**Background**

Builders of spot-welding robots want one heavy robot to work with several tools. They need an automatic robot tool changer with service modules: one half stays on the robot's wrist, the other on each tool. We supply it to these builders, who fit it into their own cells and choose their own tools.

**Goals**

- Carry tools of up to 1,000 kg, with the centre of mass up to 300 mm from the tool flange.
- Keep the faces shut under 10 kN of pull together with 10 kN m of bending. Carry 10 kN m of torsion.
- Never release the tool through lost air, lost power or one failed sensor. Release it only in its stand.
- Couple when the robot arrives 1.5 mm off to the side.
- Pass on two weld supplies (690 V, 135 A), one servo supply (700 V, 15 A) with feedback, fieldbus, 24 V, one air line and two cooling-water lines (10 bar, 15 l/min each).
- Connect earth before any live line. A 12 mm test finger must not reach the weld contacts on the robot's half.
- Report locked, unlocked, tool present and tool number.
- Let a damaged service be replaced with both halves still bolted in place.

**Constraints**

- Both outer faces follow ISO 9409-1-200: 125 mm pilot, 12 mm pin, twelve M16 on a 200 mm circle. Both also take six M10 on 160 mm. The bolts enter from the coupling side.
- At most 160 mm between the two flanges, 420 mm from the centre line to any part, and 40 kg for both halves.
- Supplies: air at 6 bar, 24 V DC at 4 A.
- Weld shop with spatter, dust and splashed water; IP54 when coupled.
- 300 a year. The maker is a machine shop. It pays for a mould only where a part is needed more than 500 times a year, and one fitter builds each unit by hand.

The designer's answer:

## What the lock must hold

The tool plate is 53 mm thick, so a 1,000 kg tool at 300 mm from its flange hangs 353 mm from the coupling face. That gives 9.81 kN x 0.353 m = 3.5 kN m at rest, so the rated 10 kN m leaves room for acceleration. Under bending the faces pivot on their rim, 118.5 mm from the centre. The lock needs 10 kN + 10 kN m / 0.1185 m = 94.4 kN.

## Lock in the middle, services on ledges

Contacts and valves could be built into the two plates, but one burnt contact would then take a whole half off the robot. I put weld, servo, signal and water in modules of their own on three ledges round the plate, and the air coupling in a block screwed to a flat on the rim. Each ledge has ten M6 holes on a 250 mm circle, and the modules lift off toward the coupling side.

For the lock I weigh hooks against balls. Three hooks would carry 94.4 / 3 = 31 kN each through a pivot pin. Nine 18 mm balls carry 10.5 kN each in holes of one hub, with no pivots. I choose the balls.

## Finding the piston area

| Drive | At the brief's limits | Verdict |
|---|---|---|
| One piston of the chosen area | 164 mm across; the M10 holes on 160 mm start at a radius of 74.5 mm | cuts the holes |
| Two 140 mm pistons in line | adds 13 piston + 20 stroke + 6 wall = 39 mm, so 179 mm | over 160 mm |
| 140 mm piston dished round a 100 mm one | 15,394 + 7,854 - 2,124 (rod) = 21,124 mm² | fits in 140 mm |

At 6 bar the nested pair gives 12.7 kN. With 0.4 kN of spring, less 0.6 kN allowed for seals, 12.5 kN reaches the cam.

## Two wedges, and holding without air

The cam's taper is 3 degrees. With friction of 0.1 it presses on the balls with 12.5 / (sin 3 + 0.1 cos 3) = 82 kN in all. The balls wedge into seats at 34 degrees in the tool's lock ring, and I estimate a clamp of 99 kN. A 45 degree seat would give about 67 kN, too little.

Friction of 0.1 is an angle of 5.7 degrees, so the 3 degree taper stays put when air is lost. A spring also pushes toward lock, and a notch in each track catches the balls. Unlocking needs 82 x (0.1 cos 3 - sin 3) = 3.9 kN. The pistons give 20,417 mm² x 0.6 MPa = 12.2 kN, less 1.0 kN for spring and seals.

The stroke is 20 mm, of which 3 mm stays in reserve for wear.

## Finding the tool, then taking the torsion

Three 20 mm guide pins, 45 mm high, enter first. Their tips are 18 mm across before the edge is broken, and the bush mouths are 22 mm, which leaves 2 mm to each side. The hub follows 0.5 mm later.

The pins keep 0.15 mm of play, so they can't take torsion firmly. Three 20 degree cones on an 86 mm radius seat last and do that, with 10 kN m / 0.086 m / 3 = 38.8 kN each.

## Contacts and valves that meet in order

Weld current passes through sprung copper plungers, pressed end to end by 9 mm pins. A plug-in contact would need a close sliding fit; here the pin has over 1 mm of play in its hole. The plunger faces lie 16 mm deep, in holes 11.6 mm wide at the mouth.

Travel sets the order: the plates' earth touches 7 mm before home, weld and servo earths 6, servo lines 4, weld phases 3.

The water nose floats 0.5 mm to each side in its socket and seals on a sprung sleeve before either valve opens. The narrowest drilled passage is 10 mm, so 15 l/min runs at 250 cm³/s / 0.785 cm² = 3.2 m/s.

## Permission to unlock

The unlock coil is fed through two force-guided relays in series. Each needs its own channel of the stand switch, or a live "no tool" signal. With that signal the second relay also needs the link through the tool half to be open, so a false signal alone doesn't unlock. A broken lead or lost supply leaves the lock shut. The valve springs back to lock, and a check valve keeps the lock's air.

Two sensors read the piston where the balls clamp and where they are free. A piston that runs past without clamping is seen by neither. A ten-position switch in the tool half is to give the tool number. Neither it nor the relays are in the model yet: both boards are drawn bare. Until then three coding screws, each fitted or left out before its own sensor, tell seven tools apart.

## Pieces for 300 a year

| Pieces | Material | Process and what it asks |
|---|---|---|
| Master body, tool plate | aluminium 7075-T6 | turned from sawn rounds, milled, hard anodised |
| Hub, pins, cones and the tool plate's bushes | stainless steel 420 | turned, hardened, ground; simple ground faces |
| Cam | 16MnCr5 | turned, milled, case-hardened; each track ground in one plunge |
| Lock ring | 100Cr6 | turned, hardened, ground to gauge, nickel-plated |
| Main piston, partition | aluminium 7075-T6 | turned in one chucking |
| Front piston, rear cover | steel C45 | turned |
| Signal, servo and water bodies | aluminium 6061-T6 | milled, anodised |
| Weld housings, lids, gland caps | PA6-GF30 V0 | moulded, 600 to 1,200 a year; drafted walls |
| Weld inserts | PBT-GF30 V0 | moulded, 600 a year each |
| Weld contacts | copper | turned, silver-plated |
| Water valves | stainless steel 303, acetal | turned |
| Cover and tray | stainless steel 304 | laser-cut and bent |

Balls, O-rings, sensors, round inserts, receptacles, air couplings and the fieldbus units are bought. The lock valve has an ISO 5599-1 size 1 face, so the plant can replace it from any maker.

## Leads, hoses and the overhanging cover

The fieldbus block is 222 mm long over its mounting flange and doesn't fit on a ledge. Behind the plate it would add thickness, so a stainless cover carries it beside the plate, with a tray below to shield the leads. Two cables loop there from the signal module. Water hoses screw into G1/2 ports facing backwards, and air into G1/4 ports. On the tool half the water ports end level with the flange, 147 mm from the centre, so the tool's adapter must stay clear there.

## Building and servicing

Balls go into the hub from inside, the cam follows, and the hub is bolted to the body. The partition, pistons, spring and rear cover go in from behind. Modules are built and wired on the bench, then held by two to four M6 screws each. Piston seals can only be reached with the master off the robot.

The halves meet face to face, so the tool's six side modules stand on the opposite ledges from the master's (tool_hand = -1). In the master's order **the pair wouldn't dock**. The tool plate is drilled for both hands, so modules put on the wrong side change over with the same screws and no new piece.

## Check against the brief

| Target | Verdict |
|---|---|
| 1,000 kg at 300 mm | to be tested; 3.5 kN m at rest against 10 rated |
| 10 kN with 10 kN m, faces shut | missed: 99 kN estimated against 94.4 with friction of 0.1, but only 68 kN with 0.15, and neither is tested yet. A booster in the lock's own air line must give more than 6 x 94.4 / 68 = 8.3 bar. With friction of 0.1 the clamp rises to 99 x 10 / 6 = 165 kN at the lock valve's limit of 10 bar, for which balls, cam, lock ring, hub, its M10 bolts and the stroke's 3 mm reserve have to be worked out again |
| 10 kN m torsion | to be tested, and only without full bending: the cones push the faces apart with 3 x 38.8 x tan 20 = 42 kN. I have to ask the builders whether both come at once, which needs 94.4 + 42 = 136 kN of clamp |
| No release by a fault; only in the stand | to be tested, once the relays are drawn |
| 1.5 mm off to the side | met, 2 mm |
| Electrical services | all provided but the tool's 24 V, which runs through both boards and waits until they are complete; contact heating and insulation to be tested |
| Air and water | provided; 10 bar and pressure drop at 15 l/min to be tested |
| Earth first | met: earths touch 7 and 6 mm before home, live lines 4 and 3 mm |
| 12 mm finger | to be tested: the 11.6 mm mouths stop its full width, but its tapered tip goes some way into the 16 mm of depth |
| Reports | met for locked, unlocked and number, by two lock sensors and three coding sensors; not for tool present until the interlock board, to which the tool sensor leads, is complete |
| Service replaced in place | met for the modules, with two to four M6 screws each from the coupling side; not for the lock |
| Flange patterns | met: 125 mm pilot, 12 mm pin, twelve M16 on 200 mm, six M10 on 160 mm |
| 160 mm between flanges | met, 87 + 53 = 140 mm |
| 420 mm reach | met, about 370 mm at the tray's corner |
| 40 kg | estimated 36 kg, to be weighed |
| 24 V at 4 A | to be tested |
| IP54 | to be tested, and weld spatter too |
| Moulds only above 500 a year | met; the least is 600 |
| Built by one fitter | to be tried on the first unit |

Three more weak spots remain. The lock must be kept greased and at the booster's pressure, since at 6 bar the clamp has only 5% in hand. The hub's M6 screws run at an estimated 0.9 of their fatigue limit at 6 bar, too close for a joint that a tool hangs on: they must be larger or more in number, worked out for the 165 kN, and the hub's flange may have to grow. The anodised water blocks need inhibited cooling water; the builders haven't yet said whether theirs is, and if not, the blocks must be made of stainless steel.

The model that follows still has the 6 bar lock and the M6 screws. I won't release it for building until both are changed and the boards are complete.

design.py (build123d, millimetres) builds the pieces and their assembly, and ends with product, the parts list, where each made piece names the folder of its shop programs. Its other words: bodies: what moves as one, the first standing still; joins: how the copies of a body hold; joints: a tree, each at 0 in the pose drawn; stops: copies that meet at the end of a range; followers: pushed along until they touch; springs: their two ends; cables: drawn only; order: each copy with the way it comes from, and how far; show: about six seconds of the product at work; stands: false if it is held, hung or bolted down; mounted: what a wall, door or bench holds; part_of: the larger machine; yearly: how many are made in a year; spec: the ratings, loads, sizes and flows of such a product; drives: what moves each axis; tools: tool points with their payload. Part 1 of 4:

FILE: design.py
"""Heavy robot tool changer: a master and a tool half with weld, servo, signal, water, earth and air modules.

A half has z = 0 on its mating face and +X between its weld modules; the halves couple by turning over about X.
A ledge module has +X along its radius, from the half's centre, and z = 0 on the ledge.
"""

import math
from collections import namedtuple

from build123d import *


UP, DOWN, OUT, IN, LEFT, RIGHT = (0, 0, 1), (0, 0, -1), (1, 0, 0), (-1, 0, 0), (0, 1, 0), (0, -1, 0)
ON_BASE = (Align.CENTER, Align.CENTER, Align.MIN)
COARSE = {3: 0.5, 4: 0.7, 5: 0.8, 6: 1, 8: 1.25, 10: 1.5}
G_QUARTER, G_HALF = (13.157, 1.337), (20.955, 1.814)  # ISO 228 pipe threads: diameter, pitch
POINT = 0.3  # a twist drill's point, in diameters

# A row of like holes. kind: drill, ream (bored), dowel (reamed), flat (flat floor), sink (90 degrees), tap, or thread (tapped in a hole made before).
Bore = namedtuple("Bore", "kind d depth at along pitch", defaults=(DOWN, None))
Thread = namedtuple("Thread", "d pitch start end")  # an outside thread along Z, from its tip


def polar(radius, angle, z=0):
    return radius * math.cos(math.radians(angle)), radius * math.sin(math.radians(angle)), z


def ring(radius, count, first=0, z=0):
    return [polar(radius, first + 360 * k / count, z) for k in range(count)]


def level(points, z):
    return [(p[0], p[1], z) for p in points]


def tan(angle):
    return math.tan(math.radians(angle))


def seal_lead(radius, mouth, long):
    """The 20 degree lead-in of a bore that an O-ring enters, from the mouth inward."""
    return [(radius + abs(long) * tan(20), mouth), (radius, mouth + long)]


# ---------------------------------------------------------------- both plates
master_thick, tool_thick = 87, 53
master_ledge, tool_ledge = 23, 17  # depth of the module ledges
face_r, rim_r, flat_r = 118.5, 131, 123
flat_angles = (60, 180, 300)
ledge_angles, ledge_span, ledge_cutter = (0, 118, -118), 40.5, 20
ledge_r, ledge_pitch, ledge_holes = 125, 8.65, 10
foot_play, module_x = 0.3, rim_r + 0.5
big_circle, middle_circle, small_circle = 200, 160, 125  # ISO 9409-1
bolt_seat, middle_seat = -45, -33  # of the flange bolts in the master; the middle ones end short of the cylinder
spigot_d, spigot_high, flange_pin, flange_pin_deep, flange_pin_angle = 125, 8, 12, 14, 90  # pilot and locating pin of ISO 9409-1-200 in both backs
pin_r, pin_angle, cone_angle = 86, 0, 60
flat_screw_y = 12
ledge_to_ledge = master_ledge + tool_ledge
signal_hole, servo_hole, water_holes = 6, 4, (8.5, 6.5)
dowel_d, dowel_long, dowel_deep, dowel_play = 5, 12, 7, 0.02  # pressed into the modules whose contacts and valves have little play
# The tool half's six side modules bolt to either side ledge, with their own screws and dowels: its plate is drilled and tapped for both hands. With -1 the halves dock.
tool_hand = -1


def ledge_angle(ledge, hole):
    """The angle of a place on a ledge, counted in holes from its end nearest the weld modules."""
    return ledge_angles[ledge] + (-1 if ledge == 2 else 1) * (hole - (ledge_holes - 1) / 2) * ledge_pitch


def ledge_taps(z):
    return Bore("tap", 6, 16, [polar(ledge_r, ledge_angle(k, n), z) for k in range(3) for n in range(ledge_holes)])


def ledge_dowels(z, *hands):
    """Two under each contact module and one under each water module."""
    places = [(ledge, hole + side) for ledge, hole in ((1, signal_hole), (2, servo_hole)) for side in (-0.5, 0.5)] + [(2, hole) for hole in water_holes]
    angles = dict.fromkeys(round(hand * ledge_angle(*place), 3) for hand in hands for place in places)
    return Bore("dowel", dowel_d + dowel_play, dowel_deep, [polar(ledge_r, angle, z) for angle in angles])


def foot_holes(count, z, radius=ledge_r):
    return [polar(radius, (k - (count - 1) / 2) * ledge_pitch, z) for k in range(count)]


def on_flat(kind, d, depth, angle, spots, pitch=None):
    """Holes into one of the three flats; spots are (across, z)."""
    places = [tuple(Vector(flat_r, y, z).rotate(Axis.Z, angle)) for y, z in spots]
    return Bore(kind, d, depth, places, polar(-1, angle), pitch)


# ---------------------------------------------------------------- lock
# Two pistons in tandem drive the cam, whose taper wedges the balls into the ring's seats: from 6 bar the clamp keeps the faces shut under the rated loads while friction stays near 0.1.
# Each ball bears in a hollow track of the cam. Hub and ring are ground to gauge: each half's locking height is within 0.015.
stroke, wear_reserve, lock_give = 20, 3, 0.42  # the reserve is left when the balls' play and the elastic give along the axis are taken up
ball_d, ball_count, ball_first = 18, 9, 30
ball_r, ball_z, ball_travel = 40.8, 16, 5.3
hub_flange_d, hub_sunk, hub_land_d, hub_d, hub_bore, hub_high = 126, 16, 100, 89, 64.5, tool_thick - spigot_high - 0.5  # it ends short of the tool's spigot
ball_hole, ball_lip, ball_lip_r = 18.2, 17.5, 43  # the lip keeps the ball
hub_bolt_seat, hub_screw_seat, hub_screw_r = -9, -7, 56.5
ear_d, ear_relief, ear_relief_r, ear_relief_angle = 17.2, 6.4, 65, 9.5  # an ear of the flange lies under each bolt's head
ear_relief_top = -2  # the reliefs run on well past the ears' roots
ear_reach = small_circle / 2 + 9
cap_d, cap_thick, cap_z, cap_screw_r, cap_first = 58, 4.5, 39.5, 22, 38
lock_angle, ball_seat_angle, race_angle = 3, 34, 45
cylinder_d, cylinder_top, chamber_d, bulkhead_z, piston_thick = 140, -37.5, 105, -25, 13  # the chamber lies between the hub's bolts
piston_front = cylinder_top - 0.5
piston_back = piston_front - piston_thick
# The front piston runs in a cup-shaped partition; its hollow rod passes the cup's floor and screws into the main piston, which is dished round the cup
front_bore, front_thick, rod_d, partition_thick, web_thick, nest_gap = 100, 7.5, 52, 6, 9, 0.5
front_back = bulkhead_z - front_thick
partition_floor = front_back - stroke - nest_gap
partition_back, partition_seat = partition_floor - partition_thick, cylinder_top - partition_thick
web_front = partition_back - nest_gap
web_back = web_front - web_thick
partition_r, partition_screw_r, piston_washer = 65.5, 59, (28, 10.5, 4)
stem_d, stem_pilot, stem_pilot_long, bush_d, bush_flange, bush_top = 30, 20, 6, 38, 44, -14
cover_d, cover_plug, cover_z, cover_seat, cover_screw_r = 176, 143, piston_back - stroke, 8 - master_thick, 80
channel_r, channel_z = 117.5, 10.5 - master_thick  # a step round the back for the sensor leads
clip_r, clip_angles, clip_high, clip_ear = 127, (330, 0), 10, 3
spring_seat_d, spring_floor = 42, -92
piston_seal_z, band_z, band_wide = piston_back + 3.5, piston_front - 5.5, 4
unlock_port_z, lock_port_z, lock_feed_r = -32, -50, 76  # the lock's air passes beside the bore and enters over the cover, so that no seal crosses a port
# One sensor looks at the magnet band where the balls clamp, the other where they are free; a piston that runs on to the bulkhead is seen by neither
lock_sensor_y, lock_sensor_z, lock_sensor_long = -6, [band_z + band_wide / 2 - back for back in (wear_reserve, stroke)], 45
tool_sensor_r, tool_sensor_angle = 117.5, 296
pin_d, pin_high, pin_pilot, pin_pilot_long, pin_screw_seat = 20, 45, 16, 16, -30  # heights
cone_base, cone_sunk, cone_d, cone_high, cone_slope, cone_screw_seat = 25, 6, 23, 12, 20, 7
bush_od, guide_bush_long, cone_bush_long = 26, 25, 14
lock_ring_d, lock_ring_bore = 102, 89.5
lock_ring_back, lock_ring_room, lock_ring_shoulder, lock_ring_end = 110, 101, -14.5, -36
lock_ring_neck, race_blend = 104, 3  # the ring thickens toward its shoulder, and a blend leads the race into the room behind it
bolt_pocket, bolt_pocket_deep, tie_pocket, tie_pocket_deep = 12.25, 17, 8.25, 11.5
valve_block_screws = [(-flat_screw_y, -41), (-flat_screw_y, -69), (flat_screw_y, -69)]
air_block_screws = [(y, -36) for y in (-flat_screw_y, flat_screw_y)]
lug_screws = [(y, -16) for y in (-flat_screw_y, flat_screw_y)]
valve_block_dowels, air_block_dowels = [(-20, -46), (14, -46)], [(-22, -28), (22, -28)]
stud_y, master_stud_z, tool_stud_z = 35, -64, -43  # the plates' own earth, on bare metal
master_stud = on_flat("tap", 5, 9, 60, [(stud_y, master_stud_z)])
tool_studs = {hand: on_flat("tap", 5, 9, hand * 60, [(hand * stud_y, tool_stud_z)]) for hand in (1, -1)}
stem_r, pin_shank_r = stem_d / 2 - 0.06, pin_d / 2 - 0.075  # the cones locate; the pins only lead in
stem_bush_r, bush_r, lock_ring_r = bush_d / 2 + 0.04, bush_od / 2 + 0.035, lock_ring_back / 2 + 0.045  # pressed

hub_bolts, hub_screws = ring(small_circle / 2, 6, 30), ring(hub_screw_r, 4, 75)
cap_screws, cover_screws = ring(cap_screw_r, 6, cap_first), ring(cover_screw_r, 6, 15)
partition_screws, partition_vents = ring(partition_screw_r, 4, 45), ring(partition_screw_r, 4)
big_bolts, middle_bolts = ring(big_circle / 2, 12, 15), ring(middle_circle / 2, 6, 30)
pin_spots, cone_spots = ring(pin_r, 3, pin_angle), ring(pin_r, 3, cone_angle)

master_profile = [
    (bush_d / 2, -hub_sunk, 0.5), (hub_flange_d / 2, -hub_sunk), (hub_flange_d / 2, 0, 0.5), (rim_r, 0), (rim_r, channel_z, 1), (channel_r, channel_z),
    (channel_r, -master_thick, 1), (cover_d / 2, -master_thick, 0.5), (cover_d / 2, cover_seat), *seal_lead(cover_plug / 2, cover_seat, 1.5),
    (cover_plug / 2, cover_z), *seal_lead(cylinder_d / 2, cover_z, 2), (cylinder_d / 2, cylinder_top), (chamber_d / 2, cylinder_top, 0.5), (chamber_d / 2, bulkhead_z),
    (bush_flange / 2, bulkhead_z), (bush_flange / 2, bulkhead_z + 2), (bush_d / 2, bulkhead_z + 2, 0.5)]
lock_sensor_taps = [on_flat("drill", 11, lock_sensor_long + 1, 60, [(lock_sensor_y, z) for z in lock_sensor_z]),
                    on_flat("thread", 12, 14, 60, [(lock_sensor_y, z) for z in lock_sensor_z], 1)]
tool_sensor_spot = polar(tool_sensor_r, tool_sensor_angle)
master_face_bores = [
    Bore("flat", 25, -bolt_seat, big_bolts), Bore("drill", 17.5, master_thick + bolt_seat, level(big_bolts, bolt_seat)),
    Bore("ream", pin_pilot, pin_pilot_long + 1, pin_spots), Bore("ream", cone_base, cone_sunk, cone_spots)]
master_seat_bores = [
    Bore("flat", 19, -middle_seat, middle_bolts), ledge_taps(-master_ledge), Bore("flat", 8.5, 19.6, level(hub_bolts, -hub_sunk)), Bore("thread", 10, 17.3, level(hub_bolts, -hub_sunk)),
    Bore("tap", 6, 11, level(hub_screws, -hub_sunk)), Bore("tap", 4, 8.5, level(cone_spots, -cone_sunk)), ledge_dowels(-master_ledge, 1)]
tool_sensor_seat, sensor_notch = 3, 8  # the notch opens the sensor's seat to the flat; it ends above the thread
notch_place = Location(tool_sensor_spot, (0, 0, flat_angles[2]))
face_break = 0.7
face_breaks = [Bore("sink", row.d + 2 * face_break, 0, row.at) for row in (master_face_bores[0], master_seat_bores[0])]
tool_sensor_bores = [Bore("flat", 9.8, tool_sensor_seat, [tool_sensor_spot]), Bore("drill", 7, 55, level([tool_sensor_spot], -tool_sensor_seat)),
                     Bore("thread", 8, 19, level([tool_sensor_spot], -tool_sensor_seat), DOWN, 1)]
clip_taps = Bore("tap", 3, 8, [polar(clip_r, angle, channel_z) for angle in clip_angles], UP)
# The lock's feed is plugged under the cover and opens by a slot inside the cover's seal; a link takes the unlock air on to the main piston
lock_feed = [Bore("drill", 4.2, lock_port_z - cover_seat, [(-lock_feed_r, 0, cover_seat)], UP), Bore("thread", 5, cover_z - cover_seat + 0.2, [(-lock_feed_r, 0, cover_seat)], UP)]
feed_gap, feed_slot_d = 1.5, 41
feed_slot = Bore("flat", feed_slot_d, feed_gap, [(feed_slot_d / 2 - lock_feed_r - 2.5, 0, cover_z - feed_gap)], UP)
partition_seat_bores = [Bore("tap", 5, 11.5, level(partition_screws, cylinder_top), UP),
                        Bore("drill", 5, unlock_port_z - cylinder_top, [(-partition_screw_r, 0, cylinder_top)], UP)]
master_back_bores = [
    Bore("flat", 14, master_thick + pin_screw_seat, level(pin_spots, -master_thick), UP),
    Bore("tap", 6, 14, level(cover_screws, cover_seat), UP), Bore("flat", 9.8, 31, level([tool_sensor_spot], -master_thick), UP), clip_taps,
    Bore("dowel", flange_pin, flange_pin_deep, [polar(big_circle / 2, flange_pin_angle, -master_thick)], UP)]
master_through_bores = [Bore("drill", 11, master_thick, middle_bolts), Bore("drill", 9, master_thick, pin_spots)]
master_flat_bores = {
    60: [*lock_sensor_taps, master_stud],
    180: [on_flat("drill", 8, flat_r - chamber_d / 2 + 1, 180, [(0, unlock_port_z)]), on_flat("drill", 8, flat_r - lock_feed_r - 0.5, 180, [(0, lock_port_z)]),
          on_flat("tap", 6, 15.5, 180, valve_block_screws), on_flat("dowel", dowel_d, dowel_deep, 180, valve_block_dowels)]}

tool_profile = [
    (lock_ring_d / 2, 0, 0.3), (rim_r, 0), (rim_r, -tool_thick, 1), (spigot_d / 2, -tool_thick, 0.8), (spigot_d / 2, -hub_high), (lock_ring_back / 2, -hub_high, 0.5),
    (lock_ring_back / 2, lock_ring_shoulder), (lock_ring_neck / 2, lock_ring_shoulder, 0.5)]
tool_face_bores = [
    Bore("drill", 17.5, tool_thick - bolt_pocket_deep, level(big_bolts, -bolt_pocket_deep)),
    Bore("drill", 11, tool_thick - tie_pocket_deep, level(middle_bolts + hub_bolts, -tie_pocket_deep)),
    Bore("ream", bush_od, guide_bush_long, pin_spots), Bore("ream", bush_od, cone_bush_long, cone_spots),
    Bore("drill", pin_d + 1, tool_thick - guide_bush_long, level(pin_spots, -guide_bush_long)), ledge_taps(-tool_ledge)]
tool_dowels = ledge_dowels(-tool_ledge, 1, -1)
tool_flange_pin = Bore("dowel", flange_pin, flange_pin_deep, [polar(big_circle / 2, -flange_pin_angle, -tool_thick)], UP)
tool_flat_bores = {60: [on_flat("tap", 6, 13, 60, lug_screws), tool_studs[1]], 300: [tool_studs[-1]],
                   180: [on_flat("tap", 6, 14, 180, air_block_screws), on_flat("dowel", dowel_d, dowel_deep, 180, air_block_dowels)]}

hub_profile = [
    (hub_bore / 2, hub_high, 0.5), (hub_d / 2, hub_high, 2), (hub_d / 2, 0, 1.2), (hub_land_d / 2, 0), (hub_land_d / 2, -0.5),
    (hub_flange_d / 2 - 0.02, -0.5, 0.3), (hub_flange_d / 2 - 0.02, hub_bolt_seat), (ear_reach, hub_bolt_seat), (ear_reach, -hub_sunk), (hub_bore / 2, -hub_sunk, 1)]
hub_bores = [Bore("flat", 10.5, -hub_screw_seat, hub_screws), Bore("drill", 6.6, hub_sunk + hub_screw_seat, level(hub_screws, -hub_sunk), UP),
             Bore("drill", 11, hub_sunk + hub_bolt_seat, level(hub_bolts, -hub_sunk), UP)]
bolt_head_room, ear_cut = 17.5, hub_bolt_seat + 0.5
bolt_seat_d, bolt_seat_root = 16, 1.5  # the flat under each bolt's head, and the radius round it in the hardened hub
hub_notch = bolt_seat_d + 2 * bolt_seat_root
ear_reliefs = [spot for side in (-1, 1) for spot in ring(ear_relief_r, len(hub_bolts), 30 + side * ear_relief_angle)]
ball_angles = [ball_first + 360 * k / ball_count for k in range(ball_count)]


def ball_bores(angle):
    return [Bore("flat", d, deep, [polar(r, angle, ball_z)], polar(-1, angle)) for d, deep, r in ((ball_lip, 16, hub_d / 2), (ball_hole, 14, ball_lip_r))]


# The ribs between the cam's tracks stand beside the balls over the whole stroke, so the balls keep the cam turned into line with them.
# A track, from below: stop cone, locking taper and its lead, notch, reversed safety land, ridge, the ramp that pulls the tool in over 1 mm, entry and nose.
# Loaded balls can't climb the stop cone, which limits the clamp; free ones touch it as drawn
cam_r, cam_foot, cam_nose_r = hub_bore / 2 - 0.15, 7, ball_r - ball_travel - ball_d / 2 - 0.1
track_axis_r = 41.5  # each track is round about an axis beside the cam
taper_z, taper_lead, notch_z, ridge_r, ridge_wide, ramp_r = (ball_z, 21), 0.5, 24, 31.1, 0.2, 30.5
stop_angle, lead_angle, notch_angle, land_angle, ramp_angle, entry_angle = 12, 8, 15, 10, 25, 55
taper_r = ball_r - ball_d / 2 / math.cos(math.radians(stop_angle))


def lock_cone(z):
    """Radius of the cam's locking taper."""
    return taper_r - (z - ball_z) * tan(lock_angle)


cam_land = ball_z - (hub_bore / 2 - taper_r) / tan(stop_angle)
lead_r, lead_z = lock_cone(taper_z[1]) - taper_lead * tan(lead_angle), taper_z[1] + taper_lead
notch_r = lead_r - (notch_z - lead_z) * tan(notch_angle)
ridge_z = notch_z + (ridge_r - notch_r) / tan(land_angle)
ramp_z = ridge_z + ridge_wide + (ridge_r - ramp_r) / tan(ramp_angle)
cam_track = [(hub_bore / 2, cam_land), *[(lock_cone(z), z) for z in taper_z], (lead_r, lead_z), (notch_r, notch_z), (ridge_r, ridge_z), (ridge_r, ridge_z + ridge_wide),
             (ramp_r, ramp_z), (cam_nose_r, ramp_z + (ramp_r - cam_nose_r) / tan(entry_angle)), (cam_nose_r, cap_z)]
track_profile, track_axes = [(track_axis_r - r, z) for r, z in cam_track], ring(track_axis_r, ball_count, ball_first)
stem_end, stem_seal_z = bulkhead_z - stem_pilot_long + 0.5, bulkhead_z - 2.8
cam_profile = [
    (0, cap_z), (cam_r, cap_z, cap_z - ball_z - stroke), (cam_r, cam_foot, 1), (stem_r, cam_foot, 1.5),
    (stem_r, bulkhead_z, 1), (stem_pilot / 2 - 0.05, bulkhead_z, 0.7), (stem_pilot / 2 - 0.05, stem_seal_z + 1), (8.8, stem_seal_z + 1),
    (8.8, stem_seal_z - 1), (stem_pilot / 2 - 0.05, stem_seal_z - 1), (stem_pilot / 2 - 0.05, stem_end, 0.5), (0, stem_end)]
cam_stem_tap, cam_cap_taps = Bore("tap", 10, 17, [(0, 0, stem_end)], UP), Bore("tap", 4, 7, level(cap_screws, cap_z))
cam_spanner_holes = Bore("drill", 6, 8, ring(12, 2, cap_first, cap_z))  # a face spanner holds the cam against the piston's screw
cap_step = cap_z + 2.9  # its underside clears the balls when they are in
cap_profile = [(0, cap_z), (cam_nose_r, cap_z, 0.3), (cam_nose_r, cap_step), (cap_d / 2, cap_step), (cap_d / 2, cap_z + cap_thick, 0.8), (0, cap_z + cap_thick)]
cap_bores = [Bore("drill", 4.5, cap_thick, level(cap_screws, cap_z + cap_thick)), Bore("sink", 9, 0, level(cap_screws, cap_z + cap_thick))]

seal_deep, piston_play, dish_wall, dish_corner = 2.65, 0.2, 5.5, 7
piston_r, seal_root_r, band_root_r = cylinder_d / 2 - piston_play, cylinder_d / 2 - seal_deep, cylinder_d / 2 - 2
dish_r, skirt_r, piston_seat = chamber_d / 2 + nest_gap, partition_r + nest_gap, front_back - piston_washer[2]
rod_thread = Thread(48, 1.5, web_back, web_front - 2.5)  # locked and sealed with thread locker
piston_profile = [
    (rod_thread.d / 2, web_front), (dish_r, web_front, 2), (dish_r, partition_seat - nest_gap, 0.5), (skirt_r, partition_seat - nest_gap), (skirt_r, piston_front, 0.5),
    (piston_r, piston_front, 0.5), (piston_r, band_z + band_wide), (band_root_r, band_z + band_wide), (band_root_r, band_z), (piston_r, band_z),
    (piston_r, piston_seal_z + 2), (seal_root_r, piston_seal_z + 2), (seal_root_r, piston_seal_z - 2), (piston_r, piston_seal_z - 2), (piston_r, piston_back, 0.5),
    (dish_r + dish_wall, piston_back), (dish_r + dish_wall, web_back, dish_corner), (rod_thread.d / 2, web_back)]
piston_thread = Bore("thread", rod_thread.d, web_thick, [(0, 0, web_front)], DOWN, rod_thread.pitch)
piston_spanner_holes = Bore("drill", 5, 4, ring(40, 2, 0, web_back), UP)
front_r, front_root_r, front_seal_z, rod_r, rod_relief_r = front_bore / 2 - piston_play, front_bore / 2 - seal_deep, front_back + 3.5, rod_d / 2 - 0.05, rod_thread.d / 2 - 1.1
front_piston_profile = [
    (stem_pilot / 2, bulkhead_z, 0.8), (rod_d / 2, bulkhead_z), (rod_d / 2, bulkhead_z - nest_gap), (front_r, bulkhead_z - nest_gap, 0.3),
    (front_r, front_seal_z + 2), (front_root_r, front_seal_z + 2), (front_root_r, front_seal_z - 2), (front_r, front_seal_z - 2), (front_r, front_back, 0.5),
    (rod_r, front_back), (rod_r, web_front + 1.2), (rod_r - 0.45, web_front), (rod_relief_r, web_front), (rod_relief_r, rod_thread.end), (rod_thread.d / 2, rod_thread.end),
    (rod_thread.d / 2, web_back, 1), (spring_seat_d / 2, web_back, 0.5), (spring_seat_d / 2, front_back, 0.5), (stem_pilot / 2, front_back)]
rod_ports = [Bore("drill", 2, (rod_d - spring_seat_d) / 2 + 1, [polar(rod_r, angle, front_back - 1.2)], polar(-1, angle))
             for angle in range(0, 360, 60)]  # they let the lock's air out of the rod, behind the front piston
cup_r, cup_mouth, gland_r, partition_seal_z, partition_seal_r = chamber_d / 2 - 0.03, bulkhead_z - nest_gap, rod_d / 2 + 0.15, partition_back + 2.8, rod_d / 2 + 2.15
partition_profile = [
    (cup_r - nest_gap, cup_mouth, 0.3), (cup_r - nest_gap, cylinder_top + 4), (cup_r, cylinder_top + 3), (cup_r, cylinder_top), (partition_r, cylinder_top, 0.5),
    (partition_r, partition_seat, 0.3), (cup_r, partition_seat), (cup_r, partition_back, 2), (gland_r, partition_back, 0.2),
    (gland_r, partition_seal_z - 1.6), (partition_seal_r, partition_seal_z - 1.6), (partition_seal_r, partition_seal_z + 1.6), (gland_r, partition_seal_z + 1.6),
    (gland_r, partition_floor, 0.7), (front_bore / 2, partition_floor), *seal_lead(front_bore / 2, cup_mouth, -1.5)[::-1]]
partition_bores = [Bore("drill", 5.5, partition_thick, level(partition_screws + partition_vents, partition_seat), UP), Bore("sink", 11.3, 0, level(partition_screws, partition_seat), UP)]
cover_face, cover_seal_z, plug_r, plug_root_r = cover_z - feed_gap, cover_z - 4.2, cover_plug / 2 - 0.05, cover_plug / 2 - 1.6
well_r, well_floor, cover_stop_r = dish_r + dish_wall + nest_gap, web_back - stroke - nest_gap, 64  # the piston's dish sinks into the cover, and its rim stops on it
cover_profile = [
    (0, spring_floor), (spring_seat_d / 2, spring_floor), (spring_seat_d / 2, well_floor, 0.5), (well_r, well_floor, dish_corner), (well_r, cover_z, 0.5),
    (cover_stop_r, cover_z, 0.5), (cover_stop_r, cover_face),
    (plug_r, cover_face, 0.5), (plug_r, cover_seal_z + 1.3), (plug_root_r, cover_seal_z + 1.3), (plug_root_r, cover_seal_z - 1.3), (plug_r, cover_seal_z - 1.3),
    (plug_r, cover_seat), (cover_d / 2 - 0.2, cover_seat, 0.8), (cover_d / 2 - 0.2, -master_thick, 0.5),
    (spigot_d / 2 - 0.02, -master_thick), (spigot_d / 2 - 0.02, -master_thick - spigot_high, 1), (0, -master_thick - spigot_high)]
cover_bores = [Bore("drill", d, master_thick + cover_seat, level(spots, -master_thick), UP) for d, spots in ((6.6, cover_screws), (11, middle_bolts))] + [
    Bore("sink", 13.6, 0, level(cover_screws, -master_thick), UP)]
rod_seal_z, rod_seal_r = -19.5, 17.15
stem_bush_profile = [
    (stem_d / 2, bush_top, 0.8), (stem_bush_r, bush_top, 0.8), (stem_bush_r, bulkhead_z + 2), (bush_flange / 2 - 0.2, bulkhead_z + 2, 0.4),
    (bush_flange / 2 - 0.2, bulkhead_z), (stem_d / 2, bulkhead_z, 0.5), (stem_d / 2, rod_seal_z - 1.6), (rod_seal_r, rod_seal_z - 1.6),
    (rod_seal_r, rod_seal_z + 1.6), (stem_d / 2, rod_seal_z + 1.6)]
Spring = namedtuple("Spring", "wire outer coils free fitted")
lock_spring = Spring(4.5, 40.5, 4.75, 77.5, front_back - spring_floor)  # it keeps the cam pressed home without air

# The race has a spherical seat for each ball, with a straight band where the ball bears, and a dowel clocks the seats to the balls
ball_seat_r, ball_seat_band, race_z, ring_pin_r = 10.4, 2.6, -9.8, lock_ring_back / 2 + 1
ball_clamp_r = lock_cone(ball_z + wear_reserve) + ball_d / 2 / math.cos(math.radians(lock_angle))
ball_seat_reach = math.sqrt(ball_seat_r ** 2 - (ball_seat_band / 2) ** 2)
ball_seat_drop, ball_seat_inset, _ = polar(ball_seat_reach - ball_d / 2, ball_seat_angle)
ball_seats = ring(ball_clamp_r - ball_seat_inset, ball_count, -ball_first, -ball_z - lock_give - ball_seat_drop)
lock_ring_race = [(d / 2, race_z - (d - lock_ring_bore) / 2 * tan(race_angle)) for d in (lock_ring_room, lock_ring_bore)]
ring_notch = Bore("flat", dowel_d + 0.1, lock_ring_shoulder - lock_ring_end, [(ring_pin_r, 0, lock_ring_end)], UP)
ring_pin_bores = [Bore("flat", 8, lock_ring_shoulder + hub_high, [(ring_pin_r, 0, -hub_high)], UP), Bore("dowel", dowel_d, dowel_deep, [(ring_pin_r, 0, lock_ring_shoulder)], UP)]
lock_ring_profile = [
    (lock_ring_bore / 2, -0.2, 2.5), (lock_ring_d / 2 - 0.2, -0.2, 0.5), (lock_ring_neck / 2 - 0.2, lock_ring_shoulder, 0.5),
    (lock_ring_r, lock_ring_shoulder, 0.5), (lock_ring_r, lock_ring_end, 0.5), (lock_ring_room / 2, lock_ring_end, 0.8), *lock_ring_race]
guide_pin_profile = [
    (0, pin_high), (pin_d / 2 - 1, pin_high, 0.8), (pin_shank_r, pin_high - 7), (pin_shank_r, 0), (pin_pilot / 2 - 0.4, 0),
    (pin_pilot / 2 - 0.4, -2), (pin_pilot / 2 - 0.01, -2), (pin_pilot / 2 - 0.01, -pin_pilot_long, 0.8), (0, -pin_pilot_long)]
guide_pin_tap = Bore("tap", 8, 18, [(0, 0, -pin_pilot_long)], UP)
cone_tip_r = cone_d / 2 - cone_high * tan(cone_slope)
cone_profile = [
    (3.8, cone_high, 0.3), (cone_tip_r, cone_high, 0.5), (cone_d / 2, 0), (cone_base / 2 - 0.01, 0), (cone_base / 2 - 0.01, -cone_sunk, 0.6),
    (2.25, -cone_sunk), (2.25, cone_screw_seat), (3.8, cone_screw_seat)]
guide_bush_profile = [(pin_d / 2, 0, 1), (bush_r, 0, 0.3), (bush_r, -guide_bush_long, 0.8), (pin_d / 2, -guide_bush_long, 0.3)]
cone_bush_profile = [
    (cone_d / 2, 0), (bush_r, 0, 0.3), (bush_r, -cone_bush_long, 0.8), (cone_tip_r, -cone_bush_long, 0.3), (cone_tip_r, -cone_high)]

# ---------------------------------------------------------------- signal and servo modules
module_top = 15
face_gap = ledge_to_ledge - 2 * module_top
case_half, case_end, case_bottom, case_wall, case_corner = 48.5, 243, -28, 8, 6.5
case_side = [(115, 23.7), (209, case_half), (case_end, case_half)]
case_mid, case_screw_seat = (module_top + case_bottom) / 2, 10
room_side = [(module_x + case_wall, 21.7, case_corner), (210, case_half - case_wall, 20), (case_end - case_wall, case_half - case_wall, case_corner)]
room_roof, tall_room_x, tall_room_roof, window = -3, 193, 11, (74, 31)
oval_x, oval_floor, oval_lean, oval_end, oval_flank, oval_reach = 166, 6, 15, 16.5, 12.5, 14.5
insert_y, insert_d, insert_screw_x = 14.3, 24, 11.5
insert_tail, insert_seal_deep, pin_reach, middle_pin_lead = 20, 1.15, 4, 2  # the middle pin is earth, and meets its socket first
mark = [(-32, -21, 4), (2, -35, 12), (22, -26, 8), (32, 21, 4), (-2, 35, 12), (-22, 26, 8)]  # the shallow field round the oval
mark_dots, mark_dot_d = [(-25, 17.5), (25, -17.5)], 10
gasket_thick, gasket_gap = 1, 0.8  # free and squeezed
end_plate_thick, floor_thick = 6, 2
end_plate_x = case_end + gasket_gap
end_face = end_plate_x + end_plate_thick
floor_z = case_bottom - gasket_gap - floor_thick
upper_z, lower_z = case_mid + 10.8, case_mid - 10.8  # stacked sockets
insert_spots = [(oval_x, y, oval_floor) for y in (-insert_y, insert_y)]
insert_screws = [(oval_x + x, 0, oval_floor) for x in (-insert_screw_x, insert_screw_x)]
end_screws = [(case_end, y, case_mid + z) for y in (-44, 44) for z in (-15.5, 15.5)]
floor_screws = [(x, s * y, case_bottom) for x, y in ((136, 23.5), (180, 36.7), (222, 44.5)) for s in (-1, 1)]
case_top_bores = [
    Bore("flat", 10.5, module_top - case_screw_seat, foot_holes(3, module_top)), Bore("drill", 6.6, case_screw_seat, foot_holes(3, case_screw_seat)),
    Bore("flat", insert_tail + 4, insert_seal_deep, insert_spots), Bore("tap", 3, 6, insert_screws)]
case_floor_taps, case_end_taps = Bore("tap", 3, 7, floor_screws, UP), Bore("tap", 4, 11, end_screws, IN)
# The bores that locate the inserts are made in one holding with the dowel holes
case_pilots = [Bore("dowel", dowel_d, dowel_deep, foot_holes(2, 0), UP), Bore("ream", insert_tail, oval_floor - room_roof - 0.5, level(insert_spots, room_roof), UP)]
case_stud = Bore("tap", 5, 9, [(186, -26, room_roof)], UP)  # a servo housing's own earth, on bare metal
case_under_bores = {"master": [case_floor_taps], "tool": [case_floor_taps], "servo": [case_floor_taps, case_stud]}
box_x, box_wide, box_screw_x = (212, 241), 20.5, (216.5, 236.5)
box_mid, box_y = sum(box_x) / 2, case_half + gasket_gap
socket_y = box_y + box_wide / 2
service_x, service_screw_x, service_thick = (201, 233), (212.5, 228.5), 3
service_z, service_high = -15.5, 22  # in line with the identity board's switch
servo_plug_x = 224


def side_bores(side, screws, port, z=case_mid):
    """The port and the two screw holes behind a side box or cover; side is 1 or -1."""
    return [Bore("drill", port, case_wall + 1, [(sum(screws) / 2, side * case_half, z)], (0, -side, 0)),
            Bore("tap", 3, 5, [(x, side * case_half, z) for x in screws], (0, -side, 0))]


case_side_bores = {
    "master": side_bores(1, box_screw_x, 13) + side_bores(-1, box_screw_x, 13), "tool": side_bores(1, service_screw_x, 9, service_z),
    "servo": [Bore("tap", 20, case_wall + 3.5, [(servo_plug_x, case_half, case_mid)], RIGHT, 1.5)]}
end_plate_holes = Bore("drill", 4.5, end_plate_thick, [(end_face, y, z) for _, y, z in end_screws], IN)
end_plate_ports = {
    "master": Bore("tap", 12, end_plate_thick, [(end_face, y, case_mid) for y in (-12, 12)], IN, 1),
    "tool": Bore("tap", 12, end_plate_thick, [(end_face, 28, z) for z in (upper_z - 1, lower_z + 1)], IN, 1),
    "servo": Bore("tap", 20, end_plate_thick, [(end_face, y, case_mid) for y in (-29, 29, 0)], IN, 1.5)}
box_room = (13, 33, 17)
box_screws = [(x, box_y + box_wide, case_mid) for x in box_screw_x]
box_screw_bores = [Bore("drill", 3.4, box_wide, box_screws, RIGHT), Bore("sink", 6.8, 0, box_screws, RIGHT)]
box_sockets = Bore("tap", 12, 10.5, [(box_x[0], socket_y, z) for z in (upper_z, lower_z)], OUT, 1)
box_glands = Bore("tap", 14, 11.5, [(box_x[1], socket_y, z) for z in (upper_z, lower_z)], IN, 1.5)
carrier_top, carrier_seat, collar_top, insert_flange = 14, 11, module_top + face_gap + 7, 2  # heights
carrier_bores = [
    Bore("flat", insert_d + 0.1, carrier_top - oval_floor, level(insert_spots, carrier_top)),
    Bore("flat", 6.5, carrier_top - carrier_seat, level(insert_screws, carrier_top)), Bore("drill", 3.4, carrier_seat - oval_floor, level(insert_screws, carrier_seat))]
insert_key = polar(insert_d / 2 + 1, 60)
insert_places = [Location((oval_x, -insert_y, 0)), Location((oval_x, insert_y, 0), (0, 0, 180))]
carrier_seats = [Bore("flat", 3, insert_flange, level([tuple((p * Pos(insert_key)).position) for p in insert_places], oval_floor), UP),
                 Bore("flat", insert_d + 2.2, insert_flange, insert_spots, UP)]
boot_foot, boot_top, collar_play, collar_neck, collar_step = module_top - 0.5, module_top + face_gap + 2, 0.4, -1.4, module_top + 1.5
boot_flange = 2.4  # the collar's step squeezes it onto the housing
board_size, board_x, board_hole_in, board_hole_d, spacer_long = (66, 52, 1.6), 198, 4, 3.2, 8
board_plugs = {"insert": (-29, 0), "supply": (29, 0), "valve": (19, 22), "identity": (-14, 22), "sensors": (6, -22)}
board_holes = [(s * (board_size[0] / 2 - board_hole_in), t * (board_size[1] / 2 - board_hole_in)) for s in (-1, 1) for t in (-1, 1)]
board_z = floor_z + spacer_long
spacer_bores = Bore("drill", 4.2, floor_thick, [(board_x + x, y, floor_z + floor_thick) for x, y in board_holes])

# ---------------------------------------------------------------- weld modules
draft = 0.75  # of all moulded walls
weld_half, weld_end, weld_bottom, weld_wall, weld_rim, weld_foot = 58, 220, -30, 3, 12, 9  # heights
weld_knee, tub_x, rail_x = 188, 143, 209.5
weld_mid, tub_top = (module_top + weld_bottom) / 2, weld_rim - gasket_gap
foot_sleeve_d = 8  # steel takes the foot screws' force, so that the plastic doesn't creep
foot_sleeve_profile = [(3.2, 0), (foot_sleeve_d / 2 - 0.05, 0), (foot_sleeve_d / 2 - 0.05, weld_foot - 0.05, 0.2), (3.2, weld_foot - 0.05)]
pole_x, pole_pitch, oval_run = 168, 26, 54
poles = [(pole_x, k * pole_pitch) for k in (-1, 0, 1)]
rail_pockets, rail_pitch, rail_pocket, rail_pocket_deep = 8, 12.1, (6, 10), 7
foot_pockets = [  # of the +Y side
    [(128.5, 15.5), (132.5, 13.5), (142.5, 15), (142.5, 31), (136, 30.5), (128.5, 27)], [(132.5, 6), (142.5, 6), (142.5, 12.5), (132.5, 11)],
    [(121, 16), (126, 16), (125.5, 22), (120.5, 21.5)], [(127.5, 33), (131, 30.5), (135, 33), (134.5, 38.5), (128, 36.5)]]
foot_middle_pockets = [(124.5, 0), (131.5, 0)]
foot_cores = [(140, s * 39.8) for s in (-1, 1)]  # from below
lid_screws = [(140, 0), *[(x, s * y) for x, y in ((140, 35.5), (183, 52.5), (202, 53)) for s in (-1, 1)]]
lid_boss_d, lid_ear_d = 5.8, 9
corner_ribs, corner_notches = ([(205.5, s * y) for s in (-1, 1)] for y in (53.8, 58.2))  # they tie the last bosses to the end wall
cap_screw_spots = [(y, weld_mid + z) for y in (-51.5, 51.5) for z in (-16, 16)]
weld_window, weld_recess = (96, 22), (109, 22)
insert_seat, insert_deck, insert_wide, insert_foot = 7.75, 10.75, 36, -7
seal_thick = 1.5  # of the gasket or boot flange that the lid squeezes onto the insert
lid_opening, lid_rim_wide, socket_wide, socket_top, socket_foot = 32.2, 38, 26.6, 21, -6
# The plungers' faces lie deeper in their holes than a finger reaches; the middle pole is earth, and its longer pin makes first and breaks last
contact_face, contact_d, contact_af, terminal_z, pole_travels = 5, 10, 14, -9, (3, 6, 3)
overtravel = 1  # what every contact and valve has left when coupled
pin_tips = [ledge_to_ledge - contact_face + travel for travel in pole_travels]
weld_boot_top = ledge_to_ledge - weld_rim + 2
gland_cap_x, gland_cap_end, gland_pitch, gland_d, cap_groove_y = weld_end + gasket_gap, 251, 36, 25, 40
Lug = namedtuple("Lug", "eye palm long barrel")
weld_lug, earth_lug, washer_thick, terminal_head = Lug(14, 2.5, 27, 9.5), Lug(10, 1, 19, 6), 0.5, 5
weld_floor, lug_z = weld_bottom + weld_wall, terminal_z - weld_lug.palm
post_d, post_tops = 10, [lug_z - washer_thick - terminal_head - travel - overtravel for travel in pole_travels]  # a post seats each spring and stops its contact
contact_spring = Spring(1.2, 13, 3, 20.5, lug_z - weld_floor)
# A hexagon at the foot takes the lug and a spanner, and stops the plunger on its way out
plunger_profile = [(0, contact_face), (contact_d / 2, contact_face, 0.5), (contact_d / 2, socket_foot), (contact_af / 2 + 1.2, socket_foot),
                   (contact_af / 2 + 1.2, terminal_z + 0.7), (contact_af / 2, terminal_z), (0, terminal_z)]
weld_pin_d, contact_stem, pin_knurl, pin_grip = 9, 11.5, 6, 0.08  # the stem, and the length and interference of its knurled seat
weld_pin_profiles = [[(0, tip), (weld_pin_d / 2, tip, 0.8), (weld_pin_d / 2, insert_deck + 2), (6.5, insert_deck + 2, 0.5), (6.5, insert_deck),
                      (contact_stem / 2, insert_deck), (contact_stem / 2, terminal_z, 0.3), (0, terminal_z)] for tip in pin_tips]
contact_tap = Bore("tap", 5, 9, [(0, 0, terminal_z)], UP)

# ---------------------------------------------------------------- water modules
water_x, water_end, water_top, water_bottom, water_seat, water_floor, valve_travel = 176, 204, 8, -36, 4, -18, 8
water_side = [(115, 16.4), (water_end, 30, 14)]

water_heel_r = rim_r + 0.03  # the heel bears on the plate's rim: it clocks the block, and takes the coupling's thrust off the foot
water_port_x, water_cross_z, socket_face = 147, -12.5, 24
nose_tip = ledge_to_ledge - socket_face + valve_travel
nose_af, nose_d, valve_mouth, valve_room, socket_d, socket_bore, socket_af, sleeve_long = 35, 29, 20, 25.4, 46, 30, 41, 8
water_top_bores = [
    Bore("flat", 48, water_top - water_seat, [(water_x, 0, water_top)]), Bore("flat", 33.6, 1.55, [(water_x, 0, water_seat)]),
    Bore("flat", 28.5, water_seat - water_floor, [(water_x, 0, water_seat)]), Bore("thread", 30, 11, [(water_x, 0, water_seat)], DOWN, 1.5),
    Bore("flat", 5, 14.5, [(water_x, 0, water_floor)]), Bore("thread", 6, 12.5, [(water_x, 0, water_floor)]),
    Bore("drill", 6.6, water_top, foot_holes(2, water_top)), Bore("dowel", dowel_d, water_top, foot_holes(1, water_top))]
water_port = [Bore("drill", 19, 26, [(water_port_x, 0, water_bottom)], UP), Bore("thread", G_HALF[0], 14, [(water_port_x, 0, water_bottom)], UP, G_HALF[1])]
water_cross = [Bore("tap", 14, 9, [(water_end, 0, water_cross_z)], IN, 1.5), Bore("drill", 10, water_end - water_port_x, [(water_end, 0, water_cross_z)], IN)]
valve_thread, stem_thread = Thread(30, 1.5, -5, 1.5), Thread(6, 1, water_floor - 11, water_floor - 2)
valve_tail = [(13.9, water_seat), (13.9, valve_thread.end), (15, valve_thread.end), (15, valve_thread.start, 1), (valve_room / 2, valve_thread.start, 0.3)]
stem_tail = [(2.3, water_floor), (2.3, stem_thread.end), (3, stem_thread.end), (3, stem_thread.start, 0.7), (0, stem_thread.start)]
# The nose floats in the socket and seals first, on the ring in the sleeve's face. The sleeve then leaves the stem's head, and the sunk stem lifts the poppet last.
# Poppet and head close on slim cones, which lead their rings in, and hold them in grooves deeper than half the cord.
seat_angle, seat_groove, stem_sunk = 20, 2.5, 1
nose_hex_top, seat_z, head_seat_z, sleeve_mouth, sleeve_bore = 15.5, nose_tip - 1, socket_face - 2, 19.2, 14
sleeve_z, poppet_travel, poppet_seal_z, head_seal_z = socket_face - sleeve_long, valve_travel - stem_sunk, seat_z - 2.3, head_seat_z - 4.8


def nose_seat(z):
    return valve_mouth / 2 + (seat_z - z) * tan(seat_angle), z


def sleeve_seat(z):
    return sleeve_mouth / 2 - (head_seat_z - z) * tan(seat_angle), z


def seat_ring_groove(seat, z, root_r):
    top, bottom = z + seat_groove / 2, z - seat_groove / 2
    return [seat(top), (root_r, top), (root_r, bottom), seat(bottom)]


nose_profile = [nose_seat(seat_z - (valve_room - valve_mouth) / 2 / tan(seat_angle)), nose_seat(seat_z), (valve_mouth / 2, nose_tip, 0.3), (nose_d / 2, nose_tip, 0.5),
                (nose_d / 2, nose_hex_top), (nose_af / 2 - 0.5, nose_hex_top), (20.5, nose_hex_top - 2), (20.5, water_seat), *valve_tail]
poppet_foot, poppet_hole, poppet_rim, spring_pilot = 2, (4.1, 19), nose_seat(seat_z - 4.2), (8.8, sleeve_z - 3)
poppet_profile = [(0, nose_tip), (nose_seat(seat_z + 0.3)[0], nose_tip, 0.3), nose_seat(seat_z + 0.3), *seat_ring_groove(nose_seat, poppet_seal_z, 9.05),
                  poppet_rim, (poppet_rim[0], sleeve_z), (spring_pilot[0], sleeve_z), spring_pilot, (6, spring_pilot[1] - 2),
                  (6, poppet_foot, 0.3), (poppet_hole[0], poppet_foot, 0.4), poppet_hole, (0, poppet_hole[1])]
guide_af, guide_stop = 12, poppet_foot - poppet_travel - overtravel
poppet_guide_profile = [(0, 10), (4, 10, 0.6), (4, guide_stop), (7.2, guide_stop), (7.2, water_floor), *stem_tail]
socket_hex_top, socket_stop = socket_face - 2.5, sleeve_z - valve_travel - overtravel
water_socket_profile = [(valve_room / 2, socket_stop), (socket_bore / 2, socket_stop), *seal_lead(socket_bore / 2, socket_face, -1.5)[::-1],
                        (18, socket_face), (socket_d / 2, socket_face - 1), (socket_d / 2, water_seat, 0.5), *valve_tail]
sleeve_r, sleeve_seal_z, sleeve_seal_r = socket_bore / 2 - 0.075, socket_face - 5, socket_bore / 2 - 1.75
mouth_groove_r, mouth_groove_deep, dovetail = (11, 13.1), 1.65, 15  # a half dovetail keeps the ring, as in ISO 8434-3 fittings
mouth_floor, mouth_undercut_r = socket_face - mouth_groove_deep, mouth_groove_r[1] + mouth_groove_deep * tan(dovetail)
mouth_groove = [(mouth_groove_r[0], socket_face), (mouth_groove_r[1], socket_face), (mouth_undercut_r, mouth_floor), (mouth_groove_r[0], mouth_floor)]
sleeve_profile = [
    (sleeve_mouth / 2, socket_face, 0.3), (sleeve_r, socket_face, 0.3), (sleeve_r, sleeve_seal_z + 1.3), (sleeve_seal_r, sleeve_seal_z + 1.3),
    (sleeve_seal_r, sleeve_seal_z - 1.3), (sleeve_r, sleeve_seal_z - 1.3), (sleeve_r, sleeve_z, 0.5), (spring_pilot[0], sleeve_z), (*spring_pilot, 0.4),
    (sleeve_bore / 2, spring_pilot[1]), sleeve_seat(head_seat_z - (sleeve_mouth - sleeve_bore) / 2 / tan(seat_angle)), sleeve_seat(head_seat_z)]
stem_top, stem_rim, stem_key, stem_key_deep = socket_face - stem_sunk, sleeve_seat(head_seat_z - 0.3), 4, 4
valve_stem_profile = [(0, stem_top), (stem_rim[0], stem_top), stem_rim, *seat_ring_groove(sleeve_seat, head_seal_z, 6.05),
                      sleeve_seat(head_seat_z - 6.8), (4, head_seat_z - 10), (4, water_floor), *stem_tail]
stem_key_hole = Bore("drill", stem_key, stem_key_deep + 1.5, [(0, 0, stem_top)])
valve_spring = Spring(2.5, 23, 6, 56, sleeve_z - water_floor)  # 145 N when shut; the rings, squeezed 0.25, need about 100 N dry

# ---------------------------------------------------------------- earth contact, tool coding, stand switch
earth_x, earth_end, earth_half, earth_top, earth_bottom, earth_d, earth_af = 149, 162, 18, 8, -6, 21, 19  # heights
earth_bores = [Bore("tap", 16, earth_top - earth_bottom, [(earth_x, 0, earth_top)], DOWN, 1.5), Bore("drill", 6.6, earth_top, foot_holes(2, earth_top))]
earth_thread = Thread(16, 1.5, insert_foot, earth_top - 2.5)
earth_tail = [(earth_d / 2, earth_top), (6.9, earth_top), (6.9, earth_thread.end), (8, earth_thread.end), (8, insert_foot, 1)]
# It joins the plates before any other contact touches. The plunger's wide face lies just under the socket's rim
earth_rim, earth_sunk, earth_head_d, earth_mouth = 22, 0.8, 14, 0.9
earth_travel, earth_head, earth_stem, earth_floor, spring_bore = 7, 3.2, 7.5, -4, 10.3
earth_face, earth_room = earth_rim - earth_sunk, earth_head_d + 0.2
earth_stop = earth_face - earth_head - earth_travel - overtravel
earth_socket_profile = [(earth_room / 2, earth_rim, earth_mouth), (earth_d / 2, earth_rim, 1), *earth_tail, (earth_stem / 2 + 0.15, insert_foot),
                        (earth_stem / 2 + 0.15, earth_floor), (spring_bore / 2, earth_floor), (spring_bore / 2, earth_stop), (earth_room / 2, earth_stop)]
earth_plunger_profile = [(0, earth_face), (earth_head_d / 2, earth_face, 0.7), (earth_head_d / 2, earth_face - earth_head), (earth_stem / 2, earth_face - earth_head),
                         (earth_stem / 2, insert_foot, 0.3), (0, insert_foot)]
earth_spring = Spring(1, 9.8, 6, 28, earth_face - earth_head - earth_floor)
earth_tip, earth_tap = ledge_to_ledge - earth_face + earth_travel, Bore("tap", 5, 9, [(0, 0, insert_foot)], UP)
earth_pin_profile = [(0, earth_tip), (3.5, earth_tip, 0.8), (3.5, 17), (earth_d / 2, earth_top + 4), *earth_tail, (0, insert_foot)]
code_r, code_end, code_thick, code_gap = 145, 152, 8, 1.5
code_side = [(114, 23.5), (146.5, 35, 9), (code_end, 12, 60)]
code_bores = [Bore("tap", 6, code_thick, foot_holes(3, code_thick, code_r)), Bore("drill", 6.6, code_thick, foot_holes(3, code_thick)[::2])]
code_head = 3.9
code_sensor_tip = ledge_to_ledge - code_thick - code_head - code_gap
arm_root, arm_angle, arm_long, arm_wide, bracket_thick = (177, -23.5), 43.5, 75.5, 38.5, 6
arm_place = Location((*arm_root, 0), (0, 0, arm_angle))


def on_arm(x, y):
    return tuple((arm_place * Pos(x, y)).position)[:2]


bracket_outline = [(116, -16.5), arm_root, on_arm(arm_long, 0), on_arm(arm_long, arm_wide), (*on_arm(-2, arm_wide), 4), (126.5, 20, 5), (114, 13.5)]
switch_screws = [(30, 4.5), (30, arm_wide - 4.5)]
bracket_bores = [Bore("drill", d, bracket_thick, level(spots, bracket_thick))
                 for d, spots in ((6.6, foot_holes(2, 0)), (4.5, [on_arm(*p) for p in switch_screws]), (5, [on_arm(3, 17), on_arm(13.5, 5)]))]

# ---------------------------------------------------------------- blocks and lug on the flats, in their half's heights
coupling_x, coupling_y, air_travel = 146, 24.5, 6
block_top, block_bottom, block_end, pad_high = module_top - master_ledge, -76, 175, 1  # heights
valve_block_outline = [(flat_r, -28), (150, -44), (block_end, -44), (block_end, 49), (168, 48), (flat_r, 31)]
pad_top, pad_outline = block_top + pad_high, [valve_block_outline[0], valve_block_outline[1], (161, -44), (161, -6, 3), (flat_r, -6)]  # the air coupling's seat
supply_spot, exhaust_spots, gauge_spots = (139, 24), [(152, 10), (158, 34)], [(152, 1.5), (163, -2.5)]
guard_screws, switch_x, block_screw_seat = [(170, -38), (170, 43.5)], 161, flat_r + 46
# The valve's face is ISO 5599-1, size 1. From the top its ports are 5, 4 (unlock), 1, 2 (lock) and 3
port_y, port_pitch, port_slot, port_deep, port_drill, port_reach, exhaust_lean = 22, 9, (16.5, 4.5), 3, 4.2, 6, 15
ports_z = [unlock_port_z + (1 - k) * port_pitch for k in range(5)]
valve_screws, port_floor = [(port_y + y, ports_z[2] + z) for y in (-14, 14) for z in (-18, 18)], block_end - port_deep
air_feed, air_inlet, check_seat = (switch_x, -44, unlock_port_z), (coupling_x, -coupling_y, block_bottom), block_bottom + 24.5
exhaust_bores = [Bore("drill", port_drill, block_end - x + 1, [(block_end, port_y + side * (port_reach - 0.8), z)], polar(-1, -side * exhaust_lean))
                 for (x, _), z, side in zip(exhaust_spots, ports_z[::4], (-1, 1))]
valve_block_bores = {  # the lock and the tool's air have an inlet each
    "top": [Bore("tap", 20, 12, [(coupling_x, -coupling_y, pad_top)], DOWN, 1.5), Bore("drill", 11.8, 13, level([supply_spot], block_top)),
            Bore("drill", 7, block_top - check_seat + 3, level([air_inlet, supply_spot], block_top)),
            Bore("thread", G_QUARTER[0], 10.5, level([supply_spot], block_top), DOWN, G_QUARTER[1]),
            *[Bore("drill", 7, block_top - z + 1, level([spot], block_top)) for spot, z in zip(exhaust_spots, ports_z[::4])],
            Bore("thread", 8, 9, level(exhaust_spots, block_top), DOWN, 1),
            Bore("drill", 3.3, block_top - unlock_port_z, level(gauge_spots, block_top)), Bore("thread", 4, 8, level(gauge_spots, block_top)),
            Bore("tap", 4, 9, level(guard_screws, block_top))],
    "bottom": [Bore("flat", 11.8, check_seat - block_bottom, level([air_inlet, supply_spot], block_bottom), UP),
               Bore("thread", G_QUARTER[0], 22, level([supply_spot], block_bottom), UP, G_QUARTER[1]), Bore("thread", G_QUARTER[0], 12, [air_inlet], UP, G_QUARTER[1])],
    "inner": [Bore("flat", 14.6, 1.2, [(flat_r, 0, z) for z in (unlock_port_z, lock_port_z)], OUT),
              Bore("drill", 7, switch_x - flat_r, [(flat_r, 0, z) for z in (unlock_port_z, lock_port_z)], OUT),
              Bore("dowel", dowel_d + dowel_play, dowel_deep, [(flat_r, y, z) for y, z in valve_block_dowels], OUT)],
    "outer": [Bore("drill", port_drill, port_floor - supply_spot[0], [(port_floor, supply_spot[1], ports_z[2])], IN),
              Bore("drill", port_drill, port_floor - switch_x, [(port_floor, port_y - port_reach, z) for z in ports_z[1::2]], IN),
              Bore("flat", 11, block_end - block_screw_seat, [(block_end, y, z) for y, z in valve_block_screws], IN),
              Bore("drill", 6.6, block_screw_seat - flat_r, [(block_screw_seat, y, z) for y, z in valve_block_screws], IN),
              Bore("tap", 5, 8.5, [(block_end, y, z) for y, z in valve_screws], IN)],
    "side": [Bore("tap", 10, 9, [(switch_x, -44, lock_port_z)], LEFT, 1),
             Bore("drill", 6.8, port_y - port_reach - air_feed[1], level([air_feed], unlock_port_z) + level([air_feed], lock_port_z), LEFT),
             Bore("thread", 8, 10, [air_feed], LEFT)]}
valve_thick, guard_thick, guard_end, guard_y, guard_drop, guard_window, guard_window_drop = 30, 2, 212, (-42, 49), 62, (204, -7, 11), 8
guard_front = [(165, guard_y[1]), (165, 40), (171, 32), (171, -19), (165, -19), (165, guard_y[0])]
air_block_top, air_block_bottom, air_block_end, air_block_screw_seat = module_top - tool_ledge, -44, 170, flat_r + 39  # heights
air_block_outline = [(flat_r, -30), (143, -39), (air_block_end, -39), (air_block_end, 39), (flat_r, 39)]
air_block_bores = {
    "top": [Bore("tap", 24, 15, [(coupling_x, coupling_y, air_block_top)], DOWN, 1.5)],
    "bottom": [Bore("drill", 11.8, 24, [(coupling_x, coupling_y, air_block_bottom)], UP), Bore("thread", G_QUARTER[0], 12, [(coupling_x, coupling_y, air_block_bottom)], UP, G_QUARTER[1])],
    "inner": [Bore("dowel", dowel_d + dowel_play, dowel_deep, [(flat_r, y, z) for y, z in air_block_dowels], OUT)],
    "outer": [Bore("flat", 11, air_block_end - air_block_screw_seat, [(air_block_end, y, z) for y, z in air_block_screws], IN),
              Bore("drill", 6.6, air_block_screw_seat - flat_r, [(air_block_screw_seat, y, z) for y, z in air_block_screws], IN)]}
lug_half, lug_step, lug_end, lug_deck, lug_bottom, lug_screw_seat = 30, 143, 191, -26, -38, flat_r + 9  # heights
lug_top_bores = [Bore("flat", 26, lug_deck - lug_bottom, [(169, 0, lug_deck)]), Bore("tap", 5, lug_deck - lug_bottom, [(153.5 + 10.5 * k, 20, lug_deck) for k in range(4)])]
lug_side_bores = [Bore("flat", 11, lug_step - lug_screw_seat, [(lug_step, y, z) for y, z in lug_screws], IN),
                  Bore("drill", 6.6, lug_screw_seat - flat_r, [(flat_r, y, z) for y, z in lug_screws], OUT)]

# ---------------------------------------------------------------- valve cover and its tray, in a frame of their own on the master's ledge
hood_angle, hood_thick, hood_top, hood_hem = 49.6, 3, 40, 16  # heights
hood_bend = 2 * hood_thick  # outside radius
riser_x, neck_y, arm_x, arm_end, deck_x, deck_y = 140, (55, 122), (186, 251), -39, (176, 317), (49, 187)
inner_tab_y, junction_tab_x, junction_hem = (136, deck_y[1]), (165, 179), 11
hood_under, hood_crease = hood_top - hood_thick, hood_top - hood_bend
code_angle = ledge_angle(1, 1)
hood_screws, code_spots = ([polar(r, code_angle - hood_angle + k * ledge_pitch)[:2] for k in (-1, 0, 1)] for r in (ledge_r, code_r))
hood_foot_bores = [Bore("drill", d, hood_thick, level(spots, 0), UP) for d, spots in ((6.6, hood_screws), (8.3, code_spots))]
hood_foot = [(riser_x - hood_thick, neck_y[0]), (riser_x - hood_thick, neck_y[1]), (134, neck_y[1]), (123, 114), (90, 114, 8), (74, 88), (95, neck_y[0])]
hood_deck = [
    (riser_x + hood_bend, neck_y[0]), (arm_x[0], neck_y[0], 6), (arm_x[0], arm_end, 10), (arm_x[1], arm_end, 10), (arm_x[1], deck_y[0], 6),
    (deck_x[1] - hood_bend, deck_y[0]), (deck_x[1] - hood_bend, deck_y[1]), (deck_x[0] + hood_bend, deck_y[1]), (deck_x[0] + hood_bend, inner_tab_y[0]),
    (arm_x[0], inner_tab_y[0], 2), (arm_x[0], neck_y[1], 3), (riser_x + hood_bend, neck_y[1])]
bus_screws, distributor_screw = [(x, y) for y in (arm_end + 7, deck_y[1] - 7) for x in (197, 219, 241)], (279, 56)
tray_screw_z = 23
clamp_screws, distributor_side_screws = ([(y, tray_screw_z) for y in row] for row in ((144, 176), (76, 117)))
junction_screws = [(sum(junction_tab_x) / 2, z) for z in (25, 16)]

# The tray's three walls rise from its floor. The two side walls lean alike up to a knee, and lie upright on the cover's tabs above it.
tray_thick, tray_bottom, tray_top, tray_back, tray_gap = 1.5, -46, 33, 175, 0.5  # heights
tray_bend, side_lean, side_long, end_lean, end_long = 2 * tray_thick, 15, 57, 7, 77
tray_lip, wall_start, end_start, corner_relief = 8, 80, 190, 1.5  # the junction box hangs over the lip
end_notch_x, end_notch_long = 301, 48  # the fieldbus block passes over the end wall
grommet_d, grommet_spot = 20, (100, 21)  # for the leads under the neck
(side_cos, side_sin, _), (end_cos, end_sin, _) = polar(1, side_lean), polar(1, end_lean)
tray_inner = deck_x[0] - tray_bend + (tray_bend + tray_thick) * side_cos - side_long * side_sin  # the floor's edges
tray_outer = deck_x[1] - tray_thick - side_long * side_sin
tray_front = deck_y[0] - tray_gap + tray_thick * end_cos - end_long * end_sin
wall_foot = tray_bottom + tray_bend
outer_knee = wall_foot + side_long * side_cos
inner_knee = outer_knee + (tray_bend + tray_thick) * side_sin
inner_bend_y, outer_bend_y, end_bend_x = (tray_front + 4, tray_back), (tray_front + corner_relief, tray_back), (end_start, tray_outer - corner_relief)
